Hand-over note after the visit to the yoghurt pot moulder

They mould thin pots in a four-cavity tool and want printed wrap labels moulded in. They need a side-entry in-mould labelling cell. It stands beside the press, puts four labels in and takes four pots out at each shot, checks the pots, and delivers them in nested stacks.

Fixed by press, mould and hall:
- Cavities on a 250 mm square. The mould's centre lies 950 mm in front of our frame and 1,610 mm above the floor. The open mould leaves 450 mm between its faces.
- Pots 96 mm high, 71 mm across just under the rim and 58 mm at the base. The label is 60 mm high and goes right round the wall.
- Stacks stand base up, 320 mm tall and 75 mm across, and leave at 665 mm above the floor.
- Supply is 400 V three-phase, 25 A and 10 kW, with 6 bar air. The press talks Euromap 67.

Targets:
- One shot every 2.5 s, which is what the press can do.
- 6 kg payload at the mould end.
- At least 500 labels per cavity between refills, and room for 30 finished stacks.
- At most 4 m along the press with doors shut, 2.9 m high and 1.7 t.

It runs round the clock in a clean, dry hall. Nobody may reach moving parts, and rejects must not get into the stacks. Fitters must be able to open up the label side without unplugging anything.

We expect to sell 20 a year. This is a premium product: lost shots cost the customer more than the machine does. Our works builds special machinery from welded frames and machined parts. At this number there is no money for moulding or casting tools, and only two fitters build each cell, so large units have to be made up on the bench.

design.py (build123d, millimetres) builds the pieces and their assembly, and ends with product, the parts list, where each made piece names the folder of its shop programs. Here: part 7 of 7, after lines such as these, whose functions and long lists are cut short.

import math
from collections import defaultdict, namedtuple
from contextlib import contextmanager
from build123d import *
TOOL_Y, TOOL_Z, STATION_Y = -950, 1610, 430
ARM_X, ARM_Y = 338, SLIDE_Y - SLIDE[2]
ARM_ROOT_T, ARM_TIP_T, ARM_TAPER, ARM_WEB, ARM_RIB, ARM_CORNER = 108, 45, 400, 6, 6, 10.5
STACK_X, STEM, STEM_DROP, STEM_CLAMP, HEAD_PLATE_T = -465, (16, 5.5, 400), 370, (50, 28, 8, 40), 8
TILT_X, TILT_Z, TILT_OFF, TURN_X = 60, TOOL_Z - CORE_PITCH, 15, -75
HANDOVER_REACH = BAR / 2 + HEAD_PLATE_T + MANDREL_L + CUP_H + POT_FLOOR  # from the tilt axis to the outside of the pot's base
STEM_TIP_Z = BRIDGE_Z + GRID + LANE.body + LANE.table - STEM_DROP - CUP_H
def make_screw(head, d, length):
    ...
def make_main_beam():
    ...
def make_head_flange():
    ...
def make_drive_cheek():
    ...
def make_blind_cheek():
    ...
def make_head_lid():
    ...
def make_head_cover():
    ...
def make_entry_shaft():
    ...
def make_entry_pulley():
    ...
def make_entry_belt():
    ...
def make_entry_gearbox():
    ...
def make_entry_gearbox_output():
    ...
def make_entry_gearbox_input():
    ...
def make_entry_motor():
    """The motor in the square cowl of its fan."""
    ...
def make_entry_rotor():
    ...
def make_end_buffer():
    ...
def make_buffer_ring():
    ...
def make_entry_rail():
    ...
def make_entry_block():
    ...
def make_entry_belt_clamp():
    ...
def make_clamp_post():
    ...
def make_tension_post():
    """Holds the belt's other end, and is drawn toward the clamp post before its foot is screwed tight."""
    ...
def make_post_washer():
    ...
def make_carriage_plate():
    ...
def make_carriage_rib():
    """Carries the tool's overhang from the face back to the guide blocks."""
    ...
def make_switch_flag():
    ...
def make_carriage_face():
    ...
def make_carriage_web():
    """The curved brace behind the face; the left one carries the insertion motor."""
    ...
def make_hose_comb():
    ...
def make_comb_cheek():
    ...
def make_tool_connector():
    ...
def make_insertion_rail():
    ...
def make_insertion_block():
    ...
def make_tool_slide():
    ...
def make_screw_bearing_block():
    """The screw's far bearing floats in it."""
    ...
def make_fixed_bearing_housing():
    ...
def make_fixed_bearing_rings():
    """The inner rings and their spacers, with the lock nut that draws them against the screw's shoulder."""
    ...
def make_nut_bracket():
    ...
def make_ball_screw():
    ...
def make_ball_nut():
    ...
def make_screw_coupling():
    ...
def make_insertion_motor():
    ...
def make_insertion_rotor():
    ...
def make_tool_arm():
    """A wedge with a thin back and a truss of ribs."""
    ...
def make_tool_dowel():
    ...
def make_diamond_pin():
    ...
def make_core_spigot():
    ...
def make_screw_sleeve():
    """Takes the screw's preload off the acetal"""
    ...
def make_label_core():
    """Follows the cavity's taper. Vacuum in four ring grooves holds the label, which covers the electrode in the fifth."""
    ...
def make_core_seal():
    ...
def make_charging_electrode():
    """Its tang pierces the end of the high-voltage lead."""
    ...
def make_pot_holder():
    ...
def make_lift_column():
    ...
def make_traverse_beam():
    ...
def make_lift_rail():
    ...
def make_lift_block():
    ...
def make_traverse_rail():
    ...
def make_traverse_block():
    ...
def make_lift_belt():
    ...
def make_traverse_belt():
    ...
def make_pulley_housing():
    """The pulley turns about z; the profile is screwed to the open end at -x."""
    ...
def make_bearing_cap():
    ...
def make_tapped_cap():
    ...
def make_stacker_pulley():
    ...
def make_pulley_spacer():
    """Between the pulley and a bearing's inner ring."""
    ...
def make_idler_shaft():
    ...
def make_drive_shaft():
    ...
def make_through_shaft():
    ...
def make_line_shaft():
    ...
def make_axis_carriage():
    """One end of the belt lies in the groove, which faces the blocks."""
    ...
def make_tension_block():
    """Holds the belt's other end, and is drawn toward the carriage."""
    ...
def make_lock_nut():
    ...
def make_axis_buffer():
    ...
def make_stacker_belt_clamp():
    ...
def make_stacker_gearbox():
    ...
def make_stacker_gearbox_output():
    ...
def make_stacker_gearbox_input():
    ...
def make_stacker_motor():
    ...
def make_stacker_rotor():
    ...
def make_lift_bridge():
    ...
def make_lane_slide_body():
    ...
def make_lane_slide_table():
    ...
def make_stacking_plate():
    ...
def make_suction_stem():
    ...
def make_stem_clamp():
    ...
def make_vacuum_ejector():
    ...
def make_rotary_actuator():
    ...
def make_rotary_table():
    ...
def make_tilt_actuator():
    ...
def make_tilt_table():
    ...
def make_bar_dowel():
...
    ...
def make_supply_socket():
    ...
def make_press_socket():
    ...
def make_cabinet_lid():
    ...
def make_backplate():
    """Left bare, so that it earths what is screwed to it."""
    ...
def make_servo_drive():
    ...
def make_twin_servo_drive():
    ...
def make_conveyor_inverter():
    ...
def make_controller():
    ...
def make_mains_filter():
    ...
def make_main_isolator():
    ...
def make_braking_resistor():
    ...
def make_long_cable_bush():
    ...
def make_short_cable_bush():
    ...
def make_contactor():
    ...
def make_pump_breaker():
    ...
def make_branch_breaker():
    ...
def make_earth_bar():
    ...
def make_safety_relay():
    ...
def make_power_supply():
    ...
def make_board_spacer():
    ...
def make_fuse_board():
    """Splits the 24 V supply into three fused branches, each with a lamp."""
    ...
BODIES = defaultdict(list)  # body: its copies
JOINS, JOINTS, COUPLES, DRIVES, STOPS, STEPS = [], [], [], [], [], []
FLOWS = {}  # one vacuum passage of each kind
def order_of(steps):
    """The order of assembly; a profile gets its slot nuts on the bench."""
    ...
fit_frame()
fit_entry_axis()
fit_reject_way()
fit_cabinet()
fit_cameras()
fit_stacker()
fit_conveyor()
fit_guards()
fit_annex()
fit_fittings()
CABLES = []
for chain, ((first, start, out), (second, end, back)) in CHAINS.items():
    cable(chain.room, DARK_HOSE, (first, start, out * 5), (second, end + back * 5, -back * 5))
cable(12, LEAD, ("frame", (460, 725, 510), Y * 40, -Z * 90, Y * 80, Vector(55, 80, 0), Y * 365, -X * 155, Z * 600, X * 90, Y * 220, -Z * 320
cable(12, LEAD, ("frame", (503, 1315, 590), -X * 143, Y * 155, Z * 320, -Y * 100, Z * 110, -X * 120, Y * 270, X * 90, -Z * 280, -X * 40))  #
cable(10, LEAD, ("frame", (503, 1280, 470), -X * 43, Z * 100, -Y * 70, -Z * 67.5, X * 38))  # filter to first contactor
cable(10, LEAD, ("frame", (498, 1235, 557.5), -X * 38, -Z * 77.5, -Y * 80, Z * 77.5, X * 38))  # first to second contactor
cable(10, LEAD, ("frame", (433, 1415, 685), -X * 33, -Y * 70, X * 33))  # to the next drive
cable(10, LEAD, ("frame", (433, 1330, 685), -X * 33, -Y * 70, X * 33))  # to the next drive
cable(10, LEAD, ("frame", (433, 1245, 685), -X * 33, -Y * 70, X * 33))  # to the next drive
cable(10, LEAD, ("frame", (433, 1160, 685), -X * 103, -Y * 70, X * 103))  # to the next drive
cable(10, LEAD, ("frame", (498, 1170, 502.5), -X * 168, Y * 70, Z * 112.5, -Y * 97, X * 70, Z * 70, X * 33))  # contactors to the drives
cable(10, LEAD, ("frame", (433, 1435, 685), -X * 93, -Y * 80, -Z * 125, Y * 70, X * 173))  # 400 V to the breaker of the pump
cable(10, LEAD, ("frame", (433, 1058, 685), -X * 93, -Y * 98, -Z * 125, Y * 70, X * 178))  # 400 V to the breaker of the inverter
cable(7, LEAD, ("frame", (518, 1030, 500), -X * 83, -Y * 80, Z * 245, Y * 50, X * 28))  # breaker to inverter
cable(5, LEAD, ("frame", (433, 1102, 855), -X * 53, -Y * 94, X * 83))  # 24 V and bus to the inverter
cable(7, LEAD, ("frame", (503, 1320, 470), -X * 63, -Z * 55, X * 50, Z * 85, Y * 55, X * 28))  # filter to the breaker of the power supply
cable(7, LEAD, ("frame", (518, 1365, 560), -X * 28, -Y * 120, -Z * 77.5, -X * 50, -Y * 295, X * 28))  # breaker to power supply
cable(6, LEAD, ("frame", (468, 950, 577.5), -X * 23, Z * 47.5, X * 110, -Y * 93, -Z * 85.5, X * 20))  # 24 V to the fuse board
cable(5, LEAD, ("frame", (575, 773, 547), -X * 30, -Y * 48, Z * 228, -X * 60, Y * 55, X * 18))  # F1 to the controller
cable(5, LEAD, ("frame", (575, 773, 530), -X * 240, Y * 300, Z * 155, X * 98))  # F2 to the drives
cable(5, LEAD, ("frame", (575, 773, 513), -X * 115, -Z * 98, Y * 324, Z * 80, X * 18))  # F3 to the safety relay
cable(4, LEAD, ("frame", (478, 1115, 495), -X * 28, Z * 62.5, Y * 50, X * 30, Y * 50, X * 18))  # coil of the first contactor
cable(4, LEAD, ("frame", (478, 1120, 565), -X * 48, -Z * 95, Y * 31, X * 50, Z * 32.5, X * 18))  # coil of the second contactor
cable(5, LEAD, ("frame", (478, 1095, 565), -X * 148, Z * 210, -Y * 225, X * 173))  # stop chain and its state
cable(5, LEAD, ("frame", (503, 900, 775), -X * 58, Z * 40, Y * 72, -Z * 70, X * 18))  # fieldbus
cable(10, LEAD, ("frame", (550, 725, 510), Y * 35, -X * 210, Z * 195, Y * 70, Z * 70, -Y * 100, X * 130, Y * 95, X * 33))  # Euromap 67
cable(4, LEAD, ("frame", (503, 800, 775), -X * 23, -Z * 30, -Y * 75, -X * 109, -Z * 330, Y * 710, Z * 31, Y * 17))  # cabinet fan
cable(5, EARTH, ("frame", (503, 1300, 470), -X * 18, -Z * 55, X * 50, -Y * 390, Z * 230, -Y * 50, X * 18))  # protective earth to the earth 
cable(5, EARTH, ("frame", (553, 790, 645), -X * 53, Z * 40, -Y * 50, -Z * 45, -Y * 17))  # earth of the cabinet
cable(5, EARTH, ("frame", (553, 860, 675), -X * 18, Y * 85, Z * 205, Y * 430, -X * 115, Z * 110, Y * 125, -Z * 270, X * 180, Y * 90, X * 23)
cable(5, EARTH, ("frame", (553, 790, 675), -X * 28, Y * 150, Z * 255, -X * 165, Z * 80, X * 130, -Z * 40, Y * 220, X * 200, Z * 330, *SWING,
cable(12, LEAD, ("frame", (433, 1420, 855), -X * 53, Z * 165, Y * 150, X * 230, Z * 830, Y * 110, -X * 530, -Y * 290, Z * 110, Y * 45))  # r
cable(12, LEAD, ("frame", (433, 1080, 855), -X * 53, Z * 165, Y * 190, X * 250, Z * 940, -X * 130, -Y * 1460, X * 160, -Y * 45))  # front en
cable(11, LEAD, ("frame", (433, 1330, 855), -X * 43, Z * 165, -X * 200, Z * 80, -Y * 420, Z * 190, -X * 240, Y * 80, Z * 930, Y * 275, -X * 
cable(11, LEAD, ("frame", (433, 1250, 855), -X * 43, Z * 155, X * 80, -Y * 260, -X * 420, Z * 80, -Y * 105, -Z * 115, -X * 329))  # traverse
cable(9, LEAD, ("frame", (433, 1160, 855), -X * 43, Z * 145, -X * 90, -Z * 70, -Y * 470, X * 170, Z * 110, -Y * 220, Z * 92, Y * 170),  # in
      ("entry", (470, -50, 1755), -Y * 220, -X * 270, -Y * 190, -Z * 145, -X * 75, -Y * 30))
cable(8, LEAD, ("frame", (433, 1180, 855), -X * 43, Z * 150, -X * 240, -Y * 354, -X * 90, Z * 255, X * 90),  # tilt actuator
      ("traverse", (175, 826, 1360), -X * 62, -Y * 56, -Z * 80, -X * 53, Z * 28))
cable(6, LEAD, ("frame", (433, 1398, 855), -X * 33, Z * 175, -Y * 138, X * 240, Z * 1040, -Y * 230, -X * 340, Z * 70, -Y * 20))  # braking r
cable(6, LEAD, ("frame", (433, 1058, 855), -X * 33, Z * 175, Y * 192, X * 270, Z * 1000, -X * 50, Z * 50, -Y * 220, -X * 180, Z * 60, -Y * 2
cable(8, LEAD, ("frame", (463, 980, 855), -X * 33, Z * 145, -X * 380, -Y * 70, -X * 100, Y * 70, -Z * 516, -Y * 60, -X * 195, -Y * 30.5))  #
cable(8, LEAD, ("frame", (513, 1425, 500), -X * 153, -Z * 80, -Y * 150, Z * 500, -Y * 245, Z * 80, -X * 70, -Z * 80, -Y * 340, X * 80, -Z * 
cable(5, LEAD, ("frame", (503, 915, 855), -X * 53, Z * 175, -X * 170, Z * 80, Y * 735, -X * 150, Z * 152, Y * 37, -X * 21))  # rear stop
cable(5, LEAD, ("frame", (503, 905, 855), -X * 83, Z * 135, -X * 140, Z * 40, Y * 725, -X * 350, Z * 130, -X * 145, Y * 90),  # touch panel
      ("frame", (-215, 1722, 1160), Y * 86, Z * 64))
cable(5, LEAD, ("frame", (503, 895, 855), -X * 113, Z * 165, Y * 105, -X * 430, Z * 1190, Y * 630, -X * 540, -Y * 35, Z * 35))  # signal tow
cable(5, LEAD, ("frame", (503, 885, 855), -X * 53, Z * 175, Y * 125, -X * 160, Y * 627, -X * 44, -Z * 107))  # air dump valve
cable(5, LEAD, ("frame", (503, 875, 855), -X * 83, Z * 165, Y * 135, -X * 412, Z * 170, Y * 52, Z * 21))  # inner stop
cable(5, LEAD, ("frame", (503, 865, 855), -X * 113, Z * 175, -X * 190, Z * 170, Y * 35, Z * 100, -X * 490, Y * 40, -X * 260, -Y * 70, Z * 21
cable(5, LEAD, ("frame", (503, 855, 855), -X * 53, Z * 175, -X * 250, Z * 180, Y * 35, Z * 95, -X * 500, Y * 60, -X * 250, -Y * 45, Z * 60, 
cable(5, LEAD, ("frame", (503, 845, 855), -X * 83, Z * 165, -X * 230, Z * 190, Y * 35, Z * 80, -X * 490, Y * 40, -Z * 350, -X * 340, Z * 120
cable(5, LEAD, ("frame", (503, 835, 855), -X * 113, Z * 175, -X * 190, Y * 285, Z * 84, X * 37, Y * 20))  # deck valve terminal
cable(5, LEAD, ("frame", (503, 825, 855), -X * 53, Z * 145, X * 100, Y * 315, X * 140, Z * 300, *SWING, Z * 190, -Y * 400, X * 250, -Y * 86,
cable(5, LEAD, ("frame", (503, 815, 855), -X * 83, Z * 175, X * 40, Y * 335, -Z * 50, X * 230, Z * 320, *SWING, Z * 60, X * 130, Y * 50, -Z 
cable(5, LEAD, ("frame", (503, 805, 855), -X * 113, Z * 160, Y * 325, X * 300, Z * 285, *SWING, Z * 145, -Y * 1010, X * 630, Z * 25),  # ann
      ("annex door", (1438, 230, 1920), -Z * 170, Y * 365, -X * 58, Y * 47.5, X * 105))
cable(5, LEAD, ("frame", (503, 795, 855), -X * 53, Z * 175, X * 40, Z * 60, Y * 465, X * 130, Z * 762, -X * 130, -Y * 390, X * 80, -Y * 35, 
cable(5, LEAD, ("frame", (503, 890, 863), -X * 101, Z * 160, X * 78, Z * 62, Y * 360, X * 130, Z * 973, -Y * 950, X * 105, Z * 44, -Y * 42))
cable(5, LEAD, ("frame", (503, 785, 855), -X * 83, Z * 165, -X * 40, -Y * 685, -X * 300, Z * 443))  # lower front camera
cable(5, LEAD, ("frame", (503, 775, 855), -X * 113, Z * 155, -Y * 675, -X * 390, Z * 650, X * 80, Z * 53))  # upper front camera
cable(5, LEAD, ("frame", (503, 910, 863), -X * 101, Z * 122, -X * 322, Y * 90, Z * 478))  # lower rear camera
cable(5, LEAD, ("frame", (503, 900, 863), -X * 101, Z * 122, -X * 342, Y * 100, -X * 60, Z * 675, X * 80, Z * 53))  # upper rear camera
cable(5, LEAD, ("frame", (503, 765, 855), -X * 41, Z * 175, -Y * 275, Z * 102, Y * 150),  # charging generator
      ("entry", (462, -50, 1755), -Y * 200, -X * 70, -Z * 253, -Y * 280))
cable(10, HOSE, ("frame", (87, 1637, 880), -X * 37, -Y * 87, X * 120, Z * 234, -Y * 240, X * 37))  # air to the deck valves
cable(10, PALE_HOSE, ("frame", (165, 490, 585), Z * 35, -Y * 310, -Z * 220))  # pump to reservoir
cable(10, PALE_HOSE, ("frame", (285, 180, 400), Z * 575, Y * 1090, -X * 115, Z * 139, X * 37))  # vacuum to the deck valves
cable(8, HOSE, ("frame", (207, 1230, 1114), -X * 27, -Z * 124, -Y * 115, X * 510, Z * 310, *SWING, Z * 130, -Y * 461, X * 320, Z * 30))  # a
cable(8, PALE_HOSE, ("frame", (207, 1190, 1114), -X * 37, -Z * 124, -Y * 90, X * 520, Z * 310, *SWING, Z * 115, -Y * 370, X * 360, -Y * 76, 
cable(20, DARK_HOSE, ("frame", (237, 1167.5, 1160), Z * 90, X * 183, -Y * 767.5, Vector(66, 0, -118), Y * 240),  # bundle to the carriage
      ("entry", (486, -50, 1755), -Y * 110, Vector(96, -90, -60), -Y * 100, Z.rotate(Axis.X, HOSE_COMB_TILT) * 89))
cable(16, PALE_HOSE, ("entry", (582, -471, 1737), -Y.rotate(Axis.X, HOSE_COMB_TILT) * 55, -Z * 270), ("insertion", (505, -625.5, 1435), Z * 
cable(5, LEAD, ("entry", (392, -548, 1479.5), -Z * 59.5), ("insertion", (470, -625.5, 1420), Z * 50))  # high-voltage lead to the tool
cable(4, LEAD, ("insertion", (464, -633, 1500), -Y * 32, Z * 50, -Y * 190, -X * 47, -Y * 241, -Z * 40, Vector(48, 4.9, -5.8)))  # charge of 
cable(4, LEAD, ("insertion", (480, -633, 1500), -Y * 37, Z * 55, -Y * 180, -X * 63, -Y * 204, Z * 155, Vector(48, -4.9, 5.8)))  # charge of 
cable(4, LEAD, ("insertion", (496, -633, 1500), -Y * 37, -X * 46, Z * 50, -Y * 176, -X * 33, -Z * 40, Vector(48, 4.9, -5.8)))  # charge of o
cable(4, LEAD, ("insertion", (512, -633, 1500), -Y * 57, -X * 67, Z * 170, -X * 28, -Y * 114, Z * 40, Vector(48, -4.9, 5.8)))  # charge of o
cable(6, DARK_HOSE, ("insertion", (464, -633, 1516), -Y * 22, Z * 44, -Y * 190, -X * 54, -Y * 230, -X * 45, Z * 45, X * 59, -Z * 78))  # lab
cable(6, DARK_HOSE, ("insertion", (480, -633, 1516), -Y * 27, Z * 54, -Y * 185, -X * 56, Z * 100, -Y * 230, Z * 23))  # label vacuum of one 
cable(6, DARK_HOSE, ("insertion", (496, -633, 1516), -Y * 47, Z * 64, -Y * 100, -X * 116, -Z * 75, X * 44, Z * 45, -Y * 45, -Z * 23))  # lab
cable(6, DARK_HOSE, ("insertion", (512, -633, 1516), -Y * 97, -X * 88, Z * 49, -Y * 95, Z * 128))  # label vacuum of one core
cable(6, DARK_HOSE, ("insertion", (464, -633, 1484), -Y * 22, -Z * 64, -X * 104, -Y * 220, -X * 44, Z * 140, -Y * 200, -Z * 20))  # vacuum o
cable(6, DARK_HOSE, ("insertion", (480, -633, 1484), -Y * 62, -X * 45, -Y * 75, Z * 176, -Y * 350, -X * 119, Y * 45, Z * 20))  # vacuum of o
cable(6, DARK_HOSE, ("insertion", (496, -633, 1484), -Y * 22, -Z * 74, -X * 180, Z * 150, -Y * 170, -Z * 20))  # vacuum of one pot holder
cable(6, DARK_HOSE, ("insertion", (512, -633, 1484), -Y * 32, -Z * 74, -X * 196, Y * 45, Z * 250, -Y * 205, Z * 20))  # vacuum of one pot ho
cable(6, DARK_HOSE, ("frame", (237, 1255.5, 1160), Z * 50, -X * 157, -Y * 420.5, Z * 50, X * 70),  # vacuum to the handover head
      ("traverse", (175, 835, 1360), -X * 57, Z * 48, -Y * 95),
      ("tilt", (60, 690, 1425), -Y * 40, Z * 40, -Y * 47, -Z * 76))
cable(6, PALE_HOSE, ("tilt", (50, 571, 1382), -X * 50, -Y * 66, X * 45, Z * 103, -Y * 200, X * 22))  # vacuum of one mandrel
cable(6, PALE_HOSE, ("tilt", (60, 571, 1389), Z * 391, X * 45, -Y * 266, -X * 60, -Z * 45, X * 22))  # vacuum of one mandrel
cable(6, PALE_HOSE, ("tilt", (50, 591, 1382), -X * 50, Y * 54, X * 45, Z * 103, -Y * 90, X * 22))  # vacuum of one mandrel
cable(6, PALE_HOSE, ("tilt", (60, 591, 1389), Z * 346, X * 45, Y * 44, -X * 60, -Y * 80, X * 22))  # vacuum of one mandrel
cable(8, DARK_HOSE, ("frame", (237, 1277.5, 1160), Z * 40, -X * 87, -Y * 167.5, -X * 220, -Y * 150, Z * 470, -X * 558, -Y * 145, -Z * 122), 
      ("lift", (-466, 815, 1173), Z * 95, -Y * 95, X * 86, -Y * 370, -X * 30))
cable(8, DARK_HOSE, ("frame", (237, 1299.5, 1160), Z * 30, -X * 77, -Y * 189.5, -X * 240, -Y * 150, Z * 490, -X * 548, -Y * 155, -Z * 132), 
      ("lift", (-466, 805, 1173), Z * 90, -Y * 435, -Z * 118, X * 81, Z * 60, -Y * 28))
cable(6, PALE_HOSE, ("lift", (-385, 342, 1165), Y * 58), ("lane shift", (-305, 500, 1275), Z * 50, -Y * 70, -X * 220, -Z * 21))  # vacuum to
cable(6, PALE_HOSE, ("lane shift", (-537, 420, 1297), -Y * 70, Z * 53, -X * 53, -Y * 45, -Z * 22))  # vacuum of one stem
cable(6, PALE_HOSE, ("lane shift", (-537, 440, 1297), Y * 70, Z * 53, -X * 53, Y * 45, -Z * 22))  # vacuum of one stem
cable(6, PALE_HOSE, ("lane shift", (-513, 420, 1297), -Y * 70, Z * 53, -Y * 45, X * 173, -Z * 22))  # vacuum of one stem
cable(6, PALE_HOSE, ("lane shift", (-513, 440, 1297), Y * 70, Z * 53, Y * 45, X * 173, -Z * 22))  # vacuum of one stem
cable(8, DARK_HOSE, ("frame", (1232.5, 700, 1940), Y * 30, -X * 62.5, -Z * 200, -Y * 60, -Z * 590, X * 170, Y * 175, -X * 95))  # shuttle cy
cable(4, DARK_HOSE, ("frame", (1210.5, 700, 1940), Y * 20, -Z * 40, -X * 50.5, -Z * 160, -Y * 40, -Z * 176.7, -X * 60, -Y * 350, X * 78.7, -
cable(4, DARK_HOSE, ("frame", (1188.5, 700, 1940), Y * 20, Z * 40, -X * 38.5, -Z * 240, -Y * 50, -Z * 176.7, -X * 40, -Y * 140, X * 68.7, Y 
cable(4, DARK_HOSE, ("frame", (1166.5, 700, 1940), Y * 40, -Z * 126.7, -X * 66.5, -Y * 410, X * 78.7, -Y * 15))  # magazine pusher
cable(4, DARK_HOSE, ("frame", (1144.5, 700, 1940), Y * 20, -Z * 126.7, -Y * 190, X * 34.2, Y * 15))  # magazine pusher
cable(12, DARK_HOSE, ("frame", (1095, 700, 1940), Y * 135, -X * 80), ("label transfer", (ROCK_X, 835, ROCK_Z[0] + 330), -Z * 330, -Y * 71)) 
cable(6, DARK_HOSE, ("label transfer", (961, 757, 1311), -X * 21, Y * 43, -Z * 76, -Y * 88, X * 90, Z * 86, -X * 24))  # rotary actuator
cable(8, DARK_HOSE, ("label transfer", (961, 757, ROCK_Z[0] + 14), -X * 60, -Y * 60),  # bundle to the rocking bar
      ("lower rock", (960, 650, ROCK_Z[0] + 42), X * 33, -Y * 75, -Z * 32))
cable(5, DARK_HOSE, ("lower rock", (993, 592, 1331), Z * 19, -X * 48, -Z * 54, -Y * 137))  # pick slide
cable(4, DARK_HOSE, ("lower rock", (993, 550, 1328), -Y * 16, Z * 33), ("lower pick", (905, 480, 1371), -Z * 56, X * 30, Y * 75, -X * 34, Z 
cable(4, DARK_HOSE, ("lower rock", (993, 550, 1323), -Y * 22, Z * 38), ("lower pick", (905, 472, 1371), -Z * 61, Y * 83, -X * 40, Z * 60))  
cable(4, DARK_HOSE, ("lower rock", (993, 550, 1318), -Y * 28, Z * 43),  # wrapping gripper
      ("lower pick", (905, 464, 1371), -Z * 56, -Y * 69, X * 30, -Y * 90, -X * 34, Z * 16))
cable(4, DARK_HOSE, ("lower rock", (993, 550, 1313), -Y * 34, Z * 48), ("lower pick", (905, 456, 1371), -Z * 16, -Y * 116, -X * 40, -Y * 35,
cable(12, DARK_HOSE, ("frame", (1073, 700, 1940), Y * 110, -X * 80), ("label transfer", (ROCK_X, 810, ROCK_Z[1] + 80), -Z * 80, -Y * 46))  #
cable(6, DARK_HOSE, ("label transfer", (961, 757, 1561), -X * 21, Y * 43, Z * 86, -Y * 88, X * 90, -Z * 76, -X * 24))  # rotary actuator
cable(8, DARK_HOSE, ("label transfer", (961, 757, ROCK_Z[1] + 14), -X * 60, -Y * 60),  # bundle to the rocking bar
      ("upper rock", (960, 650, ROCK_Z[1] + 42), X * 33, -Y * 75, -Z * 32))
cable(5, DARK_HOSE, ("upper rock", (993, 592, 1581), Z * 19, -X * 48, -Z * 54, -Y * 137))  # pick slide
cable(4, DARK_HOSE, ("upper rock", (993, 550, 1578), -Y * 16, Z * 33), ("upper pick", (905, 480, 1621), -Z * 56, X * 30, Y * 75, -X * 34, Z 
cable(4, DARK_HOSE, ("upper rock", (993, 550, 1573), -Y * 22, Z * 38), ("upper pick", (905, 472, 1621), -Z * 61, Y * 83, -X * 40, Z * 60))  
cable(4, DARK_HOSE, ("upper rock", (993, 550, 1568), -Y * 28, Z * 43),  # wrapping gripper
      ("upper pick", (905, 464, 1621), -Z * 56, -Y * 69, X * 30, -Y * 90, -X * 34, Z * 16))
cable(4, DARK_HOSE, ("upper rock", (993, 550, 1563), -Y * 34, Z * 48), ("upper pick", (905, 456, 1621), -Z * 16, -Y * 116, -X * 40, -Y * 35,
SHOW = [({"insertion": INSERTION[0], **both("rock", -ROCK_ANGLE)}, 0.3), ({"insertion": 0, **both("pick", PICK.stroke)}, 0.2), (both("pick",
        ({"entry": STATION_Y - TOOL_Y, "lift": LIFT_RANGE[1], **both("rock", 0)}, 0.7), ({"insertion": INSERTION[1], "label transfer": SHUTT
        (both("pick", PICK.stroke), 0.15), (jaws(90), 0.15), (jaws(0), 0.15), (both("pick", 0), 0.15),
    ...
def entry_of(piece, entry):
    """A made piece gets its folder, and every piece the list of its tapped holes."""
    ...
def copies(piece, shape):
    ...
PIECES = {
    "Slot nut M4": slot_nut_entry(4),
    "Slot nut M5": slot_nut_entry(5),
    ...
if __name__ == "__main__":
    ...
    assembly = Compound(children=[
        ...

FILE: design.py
        *copies("Main beam", make_main_beam()),  # Main beam
        *copies("Head flange", make_head_flange()),  # Head flange
        *copies("Drive cheek", make_drive_cheek()),  # Drive cheek
        *copies("Blind cheek", make_blind_cheek()),  # Blind cheek
        *copies("Head lid", make_head_lid()),  # Head lid
        *copies("Head cover", make_head_cover()),  # Head cover
        *copies("Entry shaft", make_entry_shaft()),  # Entry shaft
        *copies("Entry pulley", make_entry_pulley()),  # Entry pulley
        *copies("Entry belt", make_entry_belt()),  # Entry belt
        *copies("Entry gearbox", make_entry_gearbox()),  # Entry gearbox
        *copies("Entry gearbox output", make_entry_gearbox_output()),  # Entry gearbox output
        *copies("Entry gearbox input", make_entry_gearbox_input()),  # Entry gearbox input
        *copies("Entry motor", make_entry_motor()),  # Entry motor
        *copies("Entry rotor", make_entry_rotor()),  # Entry rotor
        *copies("End buffer", make_end_buffer()),  # End buffer
        *copies("Buffer ring", make_buffer_ring()),  # Buffer ring
        *copies("Entry rail", make_entry_rail()),  # Entry rail
        *copies("Entry block", make_entry_block()),  # Entry block
        *copies("Entry belt clamp", make_entry_belt_clamp()),  # Entry belt clamp
        *copies("Clamp post", make_clamp_post()),  # Clamp post
        *copies("Tension post", make_tension_post()),  # Tension post
        *copies("Post washer", make_post_washer()),  # Post washer
        *copies("Carriage plate", make_carriage_plate()),  # Carriage plate
        *copies("Carriage rib", make_carriage_rib()),  # Carriage rib
        *copies("Switch flag", make_switch_flag()),  # Switch flag
        *copies("Carriage face", make_carriage_face()),  # Carriage face
        *copies("Carriage web", make_carriage_web()),  # Carriage web
        *copies("Hose comb", make_hose_comb()),  # Hose comb
        *copies("Comb cheek", make_comb_cheek()),  # Comb cheek
        *copies("Tool connector", make_tool_connector()),  # Tool connector
        *copies("Insertion rail", make_insertion_rail()),  # Insertion rail
        *copies("Insertion block", make_insertion_block()),  # Insertion block
        *copies("Tool slide", make_tool_slide()),  # Tool slide
        *copies("Screw bearing block", make_screw_bearing_block()),  # Screw bearing block
        *copies("Fixed bearing housing", make_fixed_bearing_housing()),  # Fixed bearing housing
        *copies("Fixed bearing rings", make_fixed_bearing_rings()),  # Fixed bearing rings
        *copies("Nut bracket", make_nut_bracket()),  # Nut bracket
        *copies("Ball screw", make_ball_screw()),  # Ball screw
        *copies("Ball nut", make_ball_nut()),  # Ball nut
        *copies("Screw coupling", make_screw_coupling()),  # Screw coupling
        *copies("Insertion motor", make_insertion_motor()),  # Insertion motor
        *copies("Insertion rotor", make_insertion_rotor()),  # Insertion rotor
        *copies("Tool arm", make_tool_arm()),  # Tool arm
        *copies("Tool dowel", make_tool_dowel()),  # Tool dowel
        *copies("Diamond pin", make_diamond_pin()),  # Diamond pin
        *copies("Core spigot", make_core_spigot()),  # Core spigot
        *copies("Screw sleeve", make_screw_sleeve()),  # Screw sleeve
        *copies("Label core", make_label_core()),  # Label core
        *copies("Core seal", make_core_seal()),  # Core seal
        *copies("Charging electrode", make_charging_electrode()),  # Charging electrode
        *copies("Pot holder", make_pot_holder()),  # Pot holder
        *copies("Lift column", make_lift_column()),  # Lift column
        *copies("Traverse beam", make_traverse_beam()),  # Traverse beam
        *copies("Lift rail", make_lift_rail()),  # Lift rail
        *copies("Lift block", make_lift_block()),  # Lift block
        *copies("Traverse rail", make_traverse_rail()),  # Traverse rail
        *copies("Traverse block", make_traverse_block()),  # Traverse block
        *copies("Lift belt", make_lift_belt()),  # Lift belt
        *copies("Traverse belt", make_traverse_belt()),  # Traverse belt
        *copies("Pulley housing", make_pulley_housing()),  # Pulley housing
        *copies("Bearing cap", make_bearing_cap()),  # Bearing cap
        *copies("Tapped cap", make_tapped_cap()),  # Tapped cap
        *copies("Stacker pulley", make_stacker_pulley()),  # Stacker pulley
        *copies("Pulley spacer", make_pulley_spacer()),  # Pulley spacer
        *copies("Idler shaft", make_idler_shaft()),  # Idler shaft
        *copies("Drive shaft", make_drive_shaft()),  # Drive shaft
        *copies("Through shaft", make_through_shaft()),  # Through shaft
        *copies("Line shaft", make_line_shaft()),  # Line shaft
        *copies("Axis carriage", make_axis_carriage()),  # Axis carriage
        *copies("Tension block", make_tension_block()),  # Tension block
        *copies("Lock nut", make_lock_nut()),  # Lock nut
        *copies("Axis buffer", make_axis_buffer()),  # Axis buffer
        *copies("Stacker belt clamp", make_stacker_belt_clamp()),  # Stacker belt clamp
        *copies("Stacker gearbox", make_stacker_gearbox()),  # Stacker gearbox
        *copies("Stacker gearbox output", make_stacker_gearbox_output()),  # Stacker gearbox output
        *copies("Stacker gearbox input", make_stacker_gearbox_input()),  # Stacker gearbox input
        *copies("Stacker motor", make_stacker_motor()),  # Stacker motor
        *copies("Stacker rotor", make_stacker_rotor()),  # Stacker rotor
        *copies("Lift bridge", make_lift_bridge()),  # Lift bridge
        *copies("Lane slide body", make_lane_slide_body()),  # Lane slide body
        *copies("Lane slide table", make_lane_slide_table()),  # Lane slide table
        *copies("Stacking plate", make_stacking_plate()),  # Stacking plate
        *copies("Suction stem", make_suction_stem()),  # Suction stem
        *copies("Stem clamp", make_stem_clamp()),  # Stem clamp
        *copies("Vacuum ejector", make_vacuum_ejector()),  # Vacuum ejector
        *copies("Rotary actuator", make_rotary_actuator()),  # Rotary actuator
        *copies("Rotary table", make_rotary_table()),  # Rotary table
        *copies("Tilt actuator", make_tilt_actuator()),  # Tilt actuator
        *copies("Tilt table", make_tilt_table()),  # Tilt table
        *copies("Bar dowel", make_bar_dowel()),  # Bar dowel
        *copies("Bar flange", make_bar_flange()),  # Bar flange
        *copies("Tilt bar", make_tilt_bar()),  # Tilt bar
        *copies("Handover plate", make_handover_plate()),  # Handover plate
        *copies("Mandrel", make_mandrel()),  # Mandrel
        *copies("Conveyor side", make_conveyor_side()),  # Conveyor side
        *copies("Conveyor rung", make_conveyor_rung()),  # Conveyor rung
        *copies("Conveyor leg", make_conveyor_leg()),  # Conveyor leg
        *copies("Conveyor tie", make_conveyor_tie()),  # Conveyor tie
        *copies("Slider bed", make_slider_bed()),  # Slider bed
        *copies("Leg plate", make_leg_plate()),  # Leg plate
        *copies("Conveyor foot", make_conveyor_foot()),  # Conveyor foot
        *copies("Left roller holder", make_left_roller_holder()),  # Left roller holder
        *copies("Right roller holder", make_right_roller_holder()),  # Right roller holder
        *copies("Gearmotor holder", make_gearmotor_holder()),  # Gearmotor holder
        *copies("Jack block", make_jack_block()),  # Jack block
        *copies("Jack screw", make_jack_screw()),  # Jack screw
        *copies("Idler roller", make_idler_roller()),  # Idler roller
        *copies("Drive roller", make_drive_roller()),  # Drive roller
        *copies("Conveyor belt", make_conveyor_belt()),  # Conveyor belt
        *copies("Conveyor gearmotor", make_conveyor_gearmotor()),  # Conveyor gearmotor
        *copies("Worm wheel", make_worm_wheel()),  # Worm wheel
        *copies("Angle bracket", make_angle_bracket()),  # Angle bracket
        *copies("Tunnel post", make_tunnel_post()),  # Tunnel post
        *copies("Tunnel rail", make_tunnel_rail()),  # Tunnel rail
        *copies("Tunnel lintel", make_tunnel_lintel()),  # Tunnel lintel
        *copies("Corner cube", make_corner_cube()),  # Corner cube
        *copies("Tunnel side pane", make_tunnel_side_pane()),  # Tunnel side pane
        *copies("Tunnel side gasket", make_tunnel_side_gasket()),  # Tunnel side gasket
        *copies("Tunnel roof pane", make_tunnel_roof_pane()),  # Tunnel roof pane
        *copies("Tunnel roof gasket", make_tunnel_roof_gasket()),  # Tunnel roof gasket
        *copies("Pot stack", make_pot_stack()),  # Pot stack
        *copies("Annex latch post", make_annex_latch_post()),  # Annex latch post
        *copies("Annex hinge post", make_annex_hinge_post()),  # Annex hinge post
        *copies("Annex lock post", make_annex_lock_post()),  # Annex lock post
        *copies("Annex column post", make_annex_column_post()),  # Annex column post
        *copies("Annex rail", make_annex_rail()),  # Annex rail
        *copies("Annex side rail", make_annex_side_rail()),  # Annex side rail
        *copies("Annex tie", make_annex_tie()),  # Annex tie
        *copies("Deck runner", make_deck_runner()),  # Deck runner
        *copies("Corner plate", make_corner_plate()),  # Corner plate
        *copies("Annex gusset", make_annex_gusset()),  # Annex gusset
        *copies("Annex eye", make_annex_eye()),  # Annex eye
        *copies("Annex front panel", make_annex_front_panel()),  # Annex front panel
        *copies("Annex rear panel", make_annex_rear_panel()),  # Annex rear panel
        *copies("Annex floor", make_annex_floor()),  # Annex floor
        *copies("Key rod", make_key_rod()),  # Key rod
        *copies("Key grip", make_key_grip()),  # Key grip
        *copies("Annex pane", make_annex_pane()),  # Annex pane
        *copies("Annex gasket", make_annex_gasket()),  # Annex gasket
        *copies("Annex roof pane", make_annex_roof_pane()),  # Annex roof pane
        *copies("Annex roof gasket", make_annex_roof_gasket()),  # Annex roof gasket
        *copies("Panel block", make_panel_block()),  # Panel block
        *copies("Door hinge stile", make_door_hinge_stile()),  # Door hinge stile
        *copies("Door handle stile", make_door_handle_stile()),  # Door handle stile
        *copies("Door rail", make_door_rail()),  # Door rail
        *copies("Door lock rail", make_door_lock_rail()),  # Door lock rail
        *copies("Lower muntin", make_lower_muntin()),  # Lower muntin
        *copies("Upper muntin", make_upper_muntin()),  # Upper muntin
        *copies("Door panel", make_door_panel()),  # Door panel
        *copies("Door pane", make_door_pane()),  # Door pane
        *copies("Door gasket", make_door_gasket()),  # Door gasket
        *copies("Side door stile", make_side_door_stile()),  # Side door stile
        *copies("Side door rail", make_side_door_rail()),  # Side door rail
        *copies("Side door panel", make_side_door_panel()),  # Side door panel
        *copies("Side door pane", make_side_door_pane()),  # Side door pane
        *copies("Side door gasket", make_side_door_gasket()),  # Side door gasket
        *copies("Hinge frame leaf", make_hinge_frame_leaf()),  # Hinge frame leaf
        *copies("Hinge door leaf", make_hinge_door_leaf()),  # Hinge door leaf
        *copies("Bow handle", make_bow_handle()),  # Bow handle
        *copies("Stile cap", make_stile_cap()),  # Stile cap
        *copies("Wide stile cap", make_wide_stile_cap()),  # Wide stile cap
        *copies("Door lock", make_door_lock()),  # Door lock
        *copies("Lock target", make_lock_target()),  # Lock target
        *copies("Annex switch", make_annex_switch()),  # Annex switch
        *copies("Switch key", make_switch_key()),  # Switch key
        *copies("Pivot column", make_pivot_column()),  # Pivot column
        *copies("Pivot bush", make_pivot_bush()),  # Pivot bush
        *copies("Pivot washer", make_pivot_washer()),  # Pivot washer
        *copies("Pivot foot", make_pivot_foot()),  # Pivot foot
        *copies("Pivot plate", make_pivot_plate()),  # Pivot plate
        *copies("Clamp saddle", make_clamp_saddle()),  # Clamp saddle
        *copies("Clamp cap", make_clamp_cap()),  # Clamp cap
        *copies("Label deck", make_label_deck()),  # Label deck
        *copies("Shuttle rail", make_shuttle_rail()),  # Shuttle rail
        *copies("Shuttle block", make_shuttle_block()),  # Shuttle block
        *copies("Shuttle cylinder", make_shuttle_cylinder()),  # Shuttle cylinder
        *copies("Shuttle piston", make_shuttle_piston()),  # Shuttle piston
        *copies("Shuttle base", make_shuttle_base()),  # Shuttle base
        *copies("Absorber block", make_absorber_block()),  # Absorber block
        *copies("Shuttle absorber", make_shuttle_absorber()),  # Shuttle absorber
        *copies("Absorber nut", make_absorber_nut()),  # Absorber nut
        *copies("Shuttle upright", make_shuttle_upright()),  # Shuttle upright
        *copies("Rock bar", make_rock_bar()),  # Rock bar
        *copies("Pick slide body", make_pick_slide_body()),  # Pick slide body
        *copies("Pick slide table", make_pick_slide_table()),  # Pick slide table
        *copies("Head bar", make_head_bar()),  # Head bar
        *copies("Wrap gripper", make_wrap_gripper()),  # Wrap gripper
        *copies("Gripper finger", make_gripper_finger()),  # Gripper finger
        *copies("Wrap jaw", make_wrap_jaw()),  # Wrap jaw
        *copies("Left wrap jaw", make_left_wrap_jaw()),  # Left wrap jaw
        *copies("Cup bracket", make_cup_bracket()),  # Cup bracket
        *copies("Magazine cheek", make_magazine_cheek()),  # Magazine cheek
        *copies("Magazine beam", make_magazine_beam()),  # Magazine beam
        *copies("Magazine mouth", make_magazine_mouth()),  # Magazine mouth
        *copies("Magazine back", make_magazine_back()),  # Magazine back
        *copies("Magazine rod", make_magazine_rod()),  # Magazine rod
        *copies("Label pusher", make_label_pusher()),  # Label pusher
        *copies("Pusher cylinder", make_pusher_cylinder()),  # Pusher cylinder
        *copies("Pusher rod", make_pusher_rod()),  # Pusher rod
        *copies("Label stack", make_label_stack()),  # Label stack
        *copies("Stop box", make_stop_box()),  # Stop box
        *copies("Stop box lid", make_stop_box_lid()),  # Stop box lid
        *copies("Stop button", make_stop_button()),  # Stop button
        *copies("Button box", make_button_box()),  # Button box
        *copies("Tower bracket", make_tower_bracket()),  # Tower bracket
        *copies("Tower base", make_tower_base()),  # Tower base
        *copies("Clear lamp", make_clear_lamp()),  # Clear lamp
        *copies("Blue lamp", make_blue_lamp()),  # Blue lamp
        *copies("Red lamp", make_red_lamp()),  # Red lamp
        *copies("Green lamp", make_green_lamp()),  # Green lamp
        *copies("Tower cap", make_tower_cap()),  # Tower cap
        *copies("Touch panel", make_touch_panel()),  # Touch panel
        *copies("Touch glass", make_touch_glass()),  # Touch glass
        *copies("Screen arm", make_screen_arm()),  # Screen arm
        *copies("Name plate", make_name_plate()),  # Name plate
        *copies("Cable trough", make_cable_trough()),  # Cable trough
        *copies("Deck cover", make_deck_cover()),  # Deck cover
        *copies("Tie bracket", make_tie_bracket()),  # Tie bracket
        *copies("Entry chain end", make_entry_chain_end()),  # Entry chain end
        *copies("Lift chain end", make_lift_chain_end()),  # Lift chain end
        *copies("Traverse chain end", make_traverse_chain_end()),  # Traverse chain end
        *copies("Chain plate", make_chain_plate()),  # Chain plate
        *copies("Chain arm", make_chain_arm()),  # Chain arm
        *copies("Reject chute", make_reject_chute()),  # Reject chute
        *copies("Chute leg", make_chute_leg()),  # Chute leg
        *copies("Hopper wall", make_hopper_wall()),  # Hopper wall
        *copies("Hopper slope", make_hopper_slope()),  # Hopper slope
        *copies("Hopper back", make_hopper_back()),  # Hopper back
        *copies("Reject box", make_reject_box()),  # Reject box
        *copies("Cable basket", make_cable_basket()),  # Cable basket
        *copies("Air bracket", make_air_bracket()),  # Air bracket
        *copies("Air unit", make_air_unit()),  # Air unit
        *copies("Air unit knob", make_air_unit_knob()),  # Air unit knob
        *copies("Valve terminal", make_valve_terminal()),  # Valve terminal
        *copies("Air manifold", make_air_manifold()),  # Air manifold
        *copies("Vacuum pump", make_vacuum_pump()),  # Vacuum pump
        *copies("Vacuum reservoir", make_vacuum_reservoir()),  # Vacuum reservoir
        *copies("Arm clear switch", make_arm_clear_switch()),  # Arm clear switch
        *copies("Earth lug", make_earth_lug()),  # Earth lug
        *copies("Charging generator", make_charging_generator()),  # Charging generator
        *copies("Camera", make_camera()),  # Camera
        *copies("Camera bracket", make_camera_bracket()),  # Camera bracket
        *copies("Cabinet", make_cabinet()),  # Cabinet
        *copies("Cable entry plate", make_cable_entry_plate()),  # Cable entry plate
        *copies("Cabinet fan", make_cabinet_fan()),  # Cabinet fan
        *copies("Supply socket", make_supply_socket()),  # Supply socket
        *copies("Press socket", make_press_socket()),  # Press socket
        *copies("Cabinet lid", make_cabinet_lid()),  # Cabinet lid
        *copies("Backplate", make_backplate()),  # Backplate
        *copies("Servo drive", make_servo_drive()),  # Servo drive
        *copies("Twin servo drive", make_twin_servo_drive()),  # Twin servo drive
        *copies("Conveyor inverter", make_conveyor_inverter()),  # Conveyor inverter
        *copies("Controller", make_controller()),  # Controller
        *copies("Mains filter", make_mains_filter()),  # Mains filter
        *copies("Main isolator", make_main_isolator()),  # Main isolator
        *copies("Braking resistor", make_braking_resistor()),  # Braking resistor
        *copies("Long cable bush", make_long_cable_bush()),  # Long cable bush
        *copies("Short cable bush", make_short_cable_bush()),  # Short cable bush
        *copies("Contactor", make_contactor()),  # Contactor
        *copies("Pump breaker", make_pump_breaker()),  # Pump breaker
        *copies("Branch breaker", make_branch_breaker()),  # Branch breaker
        *copies("Earth bar", make_earth_bar()),  # Earth bar
        *copies("Safety relay", make_safety_relay()),  # Safety relay
        *copies("Power supply", make_power_supply()),  # Power supply
        *copies("Board spacer", make_board_spacer()),  # Board spacer
        *copies("Fuse board", make_fuse_board()),  # Fuse board
        *copies("Button screw M4x10", make_screw("Button", 4, 10)),  # Button screw M4x10
        *copies("Button screw M4x12", make_screw("Button", 4, 12)),  # Button screw M4x12
        *copies("Button screw M5x8", make_screw("Button", 5, 8)),  # Button screw M5x8
        *copies("Button screw M5x12", make_screw("Button", 5, 12)),  # Button screw M5x12
        *copies("Button screw M6x12", make_screw("Button", 6, 12)),  # Button screw M6x12
        *copies("Button screw M6x14", make_screw("Button", 6, 14)),  # Button screw M6x14
        *copies("Button screw M6x16", make_screw("Button", 6, 16)),  # Button screw M6x16
        *copies("Button screw M6x22", make_screw("Button", 6, 22)),  # Button screw M6x22
        *copies("Button screw M8x10", make_screw("Button", 8, 10)),  # Button screw M8x10
        *copies("Button screw M8x18", make_screw("Button", 8, 18)),  # Button screw M8x18
        *copies("Button screw M8x20", make_screw("Button", 8, 20)),  # Button screw M8x20
        *copies("Button screw M8x22", make_screw("Button", 8, 22)),  # Button screw M8x22
        *copies("Button screw M8x50", make_screw("Button", 8, 50)),  # Button screw M8x50
        *copies("Button screw M8x55", make_screw("Button", 8, 55)),  # Button screw M8x55
        *copies("Cap screw M3x6", make_screw("Cap", 3, 6)),  # Cap screw M3x6
        *copies("Cap screw M3x10", make_screw("Cap", 3, 10)),  # Cap screw M3x10
        *copies("Cap screw M4x8", make_screw("Cap", 4, 8)),  # Cap screw M4x8
        *copies("Cap screw M4x10", make_screw("Cap", 4, 10)),  # Cap screw M4x10
        *copies("Cap screw M4x12", make_screw("Cap", 4, 12)),  # Cap screw M4x12
        *copies("Cap screw M4x14", make_screw("Cap", 4, 14)),  # Cap screw M4x14
        *copies("Cap screw M4x16", make_screw("Cap", 4, 16)),  # Cap screw M4x16
        *copies("Cap screw M4x20", make_screw("Cap", 4, 20)),  # Cap screw M4x20
        *copies("Cap screw M4x25", make_screw("Cap", 4, 25)),  # Cap screw M4x25
        *copies("Cap screw M4x35", make_screw("Cap", 4, 35)),  # Cap screw M4x35
        *copies("Cap screw M4x40", make_screw("Cap", 4, 40)),  # Cap screw M4x40
        *copies("Cap screw M5x14", make_screw("Cap", 5, 14)),  # Cap screw M5x14
        *copies("Cap screw M5x16", make_screw("Cap", 5, 16)),  # Cap screw M5x16
        *copies("Cap screw M5x18", make_screw("Cap", 5, 18)),  # Cap screw M5x18
        *copies("Cap screw M5x30", make_screw("Cap", 5, 30)),  # Cap screw M5x30
        *copies("Cap screw M5x45", make_screw("Cap", 5, 45)),  # Cap screw M5x45
        *copies("Cap screw M5x50", make_screw("Cap", 5, 50)),  # Cap screw M5x50
        *copies("Cap screw M5x90", make_screw("Cap", 5, 90)),  # Cap screw M5x90
        *copies("Cap screw M6x12", make_screw("Cap", 6, 12)),  # Cap screw M6x12
        *copies("Cap screw M6x16", make_screw("Cap", 6, 16)),  # Cap screw M6x16
        *copies("Cap screw M6x18", make_screw("Cap", 6, 18)),  # Cap screw M6x18
        *copies("Cap screw M6x20", make_screw("Cap", 6, 20)),  # Cap screw M6x20
        *copies("Cap screw M6x22", make_screw("Cap", 6, 22)),  # Cap screw M6x22
        *copies("Cap screw M6x25", make_screw("Cap", 6, 25)),  # Cap screw M6x25
        *copies("Cap screw M6x35", make_screw("Cap", 6, 35)),  # Cap screw M6x35
        *copies("Cap screw M6x40", make_screw("Cap", 6, 40)),  # Cap screw M6x40
        *copies("Cap screw M6x50", make_screw("Cap", 6, 50)),  # Cap screw M6x50
        *copies("Cap screw M6x75", make_screw("Cap", 6, 75)),  # Cap screw M6x75
        *copies("Cap screw M6x85", make_screw("Cap", 6, 85)),  # Cap screw M6x85
        *copies("Cap screw M6x90", make_screw("Cap", 6, 90)),  # Cap screw M6x90
        *copies("Cap screw M6x110", make_screw("Cap", 6, 110)),  # Cap screw M6x110
        *copies("Cap screw M8x25", make_screw("Cap", 8, 25)),  # Cap screw M8x25
        *copies("Cap screw M8x40", make_screw("Cap", 8, 40)),  # Cap screw M8x40
        *copies("Cap screw M8x45", make_screw("Cap", 8, 45)),  # Cap screw M8x45
        *copies("Cap screw M8x80", make_screw("Cap", 8, 80)),  # Cap screw M8x80
        *copies("Cap screw M8x90", make_screw("Cap", 8, 90)),  # Cap screw M8x90
        *copies("Cap screw M10x30", make_screw("Cap", 10, 30)),  # Cap screw M10x30
        *copies("Cap screw M10x35", make_screw("Cap", 10, 35)),  # Cap screw M10x35
        *copies("Cap screw M10x40", make_screw("Cap", 10, 40)),  # Cap screw M10x40
        *copies("Sunk screw M4x10", make_screw("Sunk", 4, 10)),  # Sunk screw M4x10
        *copies("Sunk screw M4x14", make_screw("Sunk", 4, 14)),  # Sunk screw M4x14
    ])
    product = {
        "name": "Side-entry in-mould labelling cell, four cavities",
        "yearly": 20,
        "pieces": {piece: entry_of(piece, entry) for piece, entry in PIECES.items()},
        "bodies": dict(BODIES),
        "joins": JOINS,
        "joints": JOINTS,
        "couples": COUPLES,
        "stops": STOPS,
        "drives": DRIVES,
        "tools": [{"on": "Tool arm-1", "at": [ARM_X + ARM_TIP_T, TOOL_Y, TOOL_Z], "payload_kg": 6},
                  {"on": "Handover plate-1", "at": [TILT_X + HANDOVER_REACH, STATION_Y, TOOL_Z], "payload_kg": 0.1},
                  {"on": "Stacking plate-1", "at": [STACK_X, STATION_Y, STEM_TIP_Z], "payload_kg": 1}],

        # Supply rails
        #   400 V three-phase, 25 A: supply socket, main switch with breaker, filter, two safety contactors in series, then from drive to drive;
        #     all in single cores of 4 mm2, which bear 27 A at 45 C; the loads add up to 22.3 A, and each drive has mains fuses of its own
        #   branches with breakers of their own: power supply 6 A ahead of the contactors; inverter 6 A and pump 1.6 A behind them
        #   earth: from the filter to the earth bar, and on to studs on cabinet, frame and annex; each motor by a core of its cable
        #   24 V, 20 A: power supply to fuse board, fuses of 5, 6.3 and 5 A. F1 3.7 A: controller, screen, cameras, cabinet fan. F2 4.6 A: drives and brakes. F3 3.6 A: stop circuit, locks, valves, tower
        #   18 kV, 1 mA: charging generator on the carriage, fed from F3, to an electrode behind each label; back through the mould and earth
        #   air at 6 bar from the air unit; vacuum from the pump through the reservoir
        # Servo motors, each with power, multi-turn absolute encoder and any brake in one cable; a servo drive gives 8 A, and 24 A at peak
        #   rear and front entry motor: drives 1 and 5, 6.5 A and 20 A peak, with brakes, 4 x 2.5 mm2. Lift and traverse: drives 2 and 3, 2.3 A and 7 A peak, with brakes, 4 x 1.5 mm2
        #   insertion, 1.6 A and 4.8 A peak, and tilt, 0.6 A and 1.5 A peak with a brake: twin drive 4, 4 x 0.75 mm2, through the energy chains. Conveyor: inverter, 0.5 A. Pump: 1.1 A
        # Signals, each on its own cable to the controller's terminals
        #   four stop buttons, two door locks and the annex switch, on two channels through the safety relay: it brakes the axes, drops both contactors, dumps the air and cuts the high voltage
        #   button box, touch panel, signal tower, four cameras, dump valve, and two valve terminals that also gather the vacuum and end switches
        #   Euromap 67: the arm enters only while the mould is open, and the mould closes only while the arm clear switch sees the carriage's steel flag
        # Fans: those of the entry motors take 24 V from a pair of their own in the motor cables; that of the cabinet carries 400 W out through the lid, 12 K warmer
        "cables": CABLES,
        "beside": ["Reject box-1"],
        "order": order_of(STEPS),
        "show": [{"move": move, "seconds": seconds} for move, seconds in SHOW],
        "spec": {"grams": 1400000, "volts": 400, "watts": 10000,
                 "flows": list(FLOWS.values())},
    }
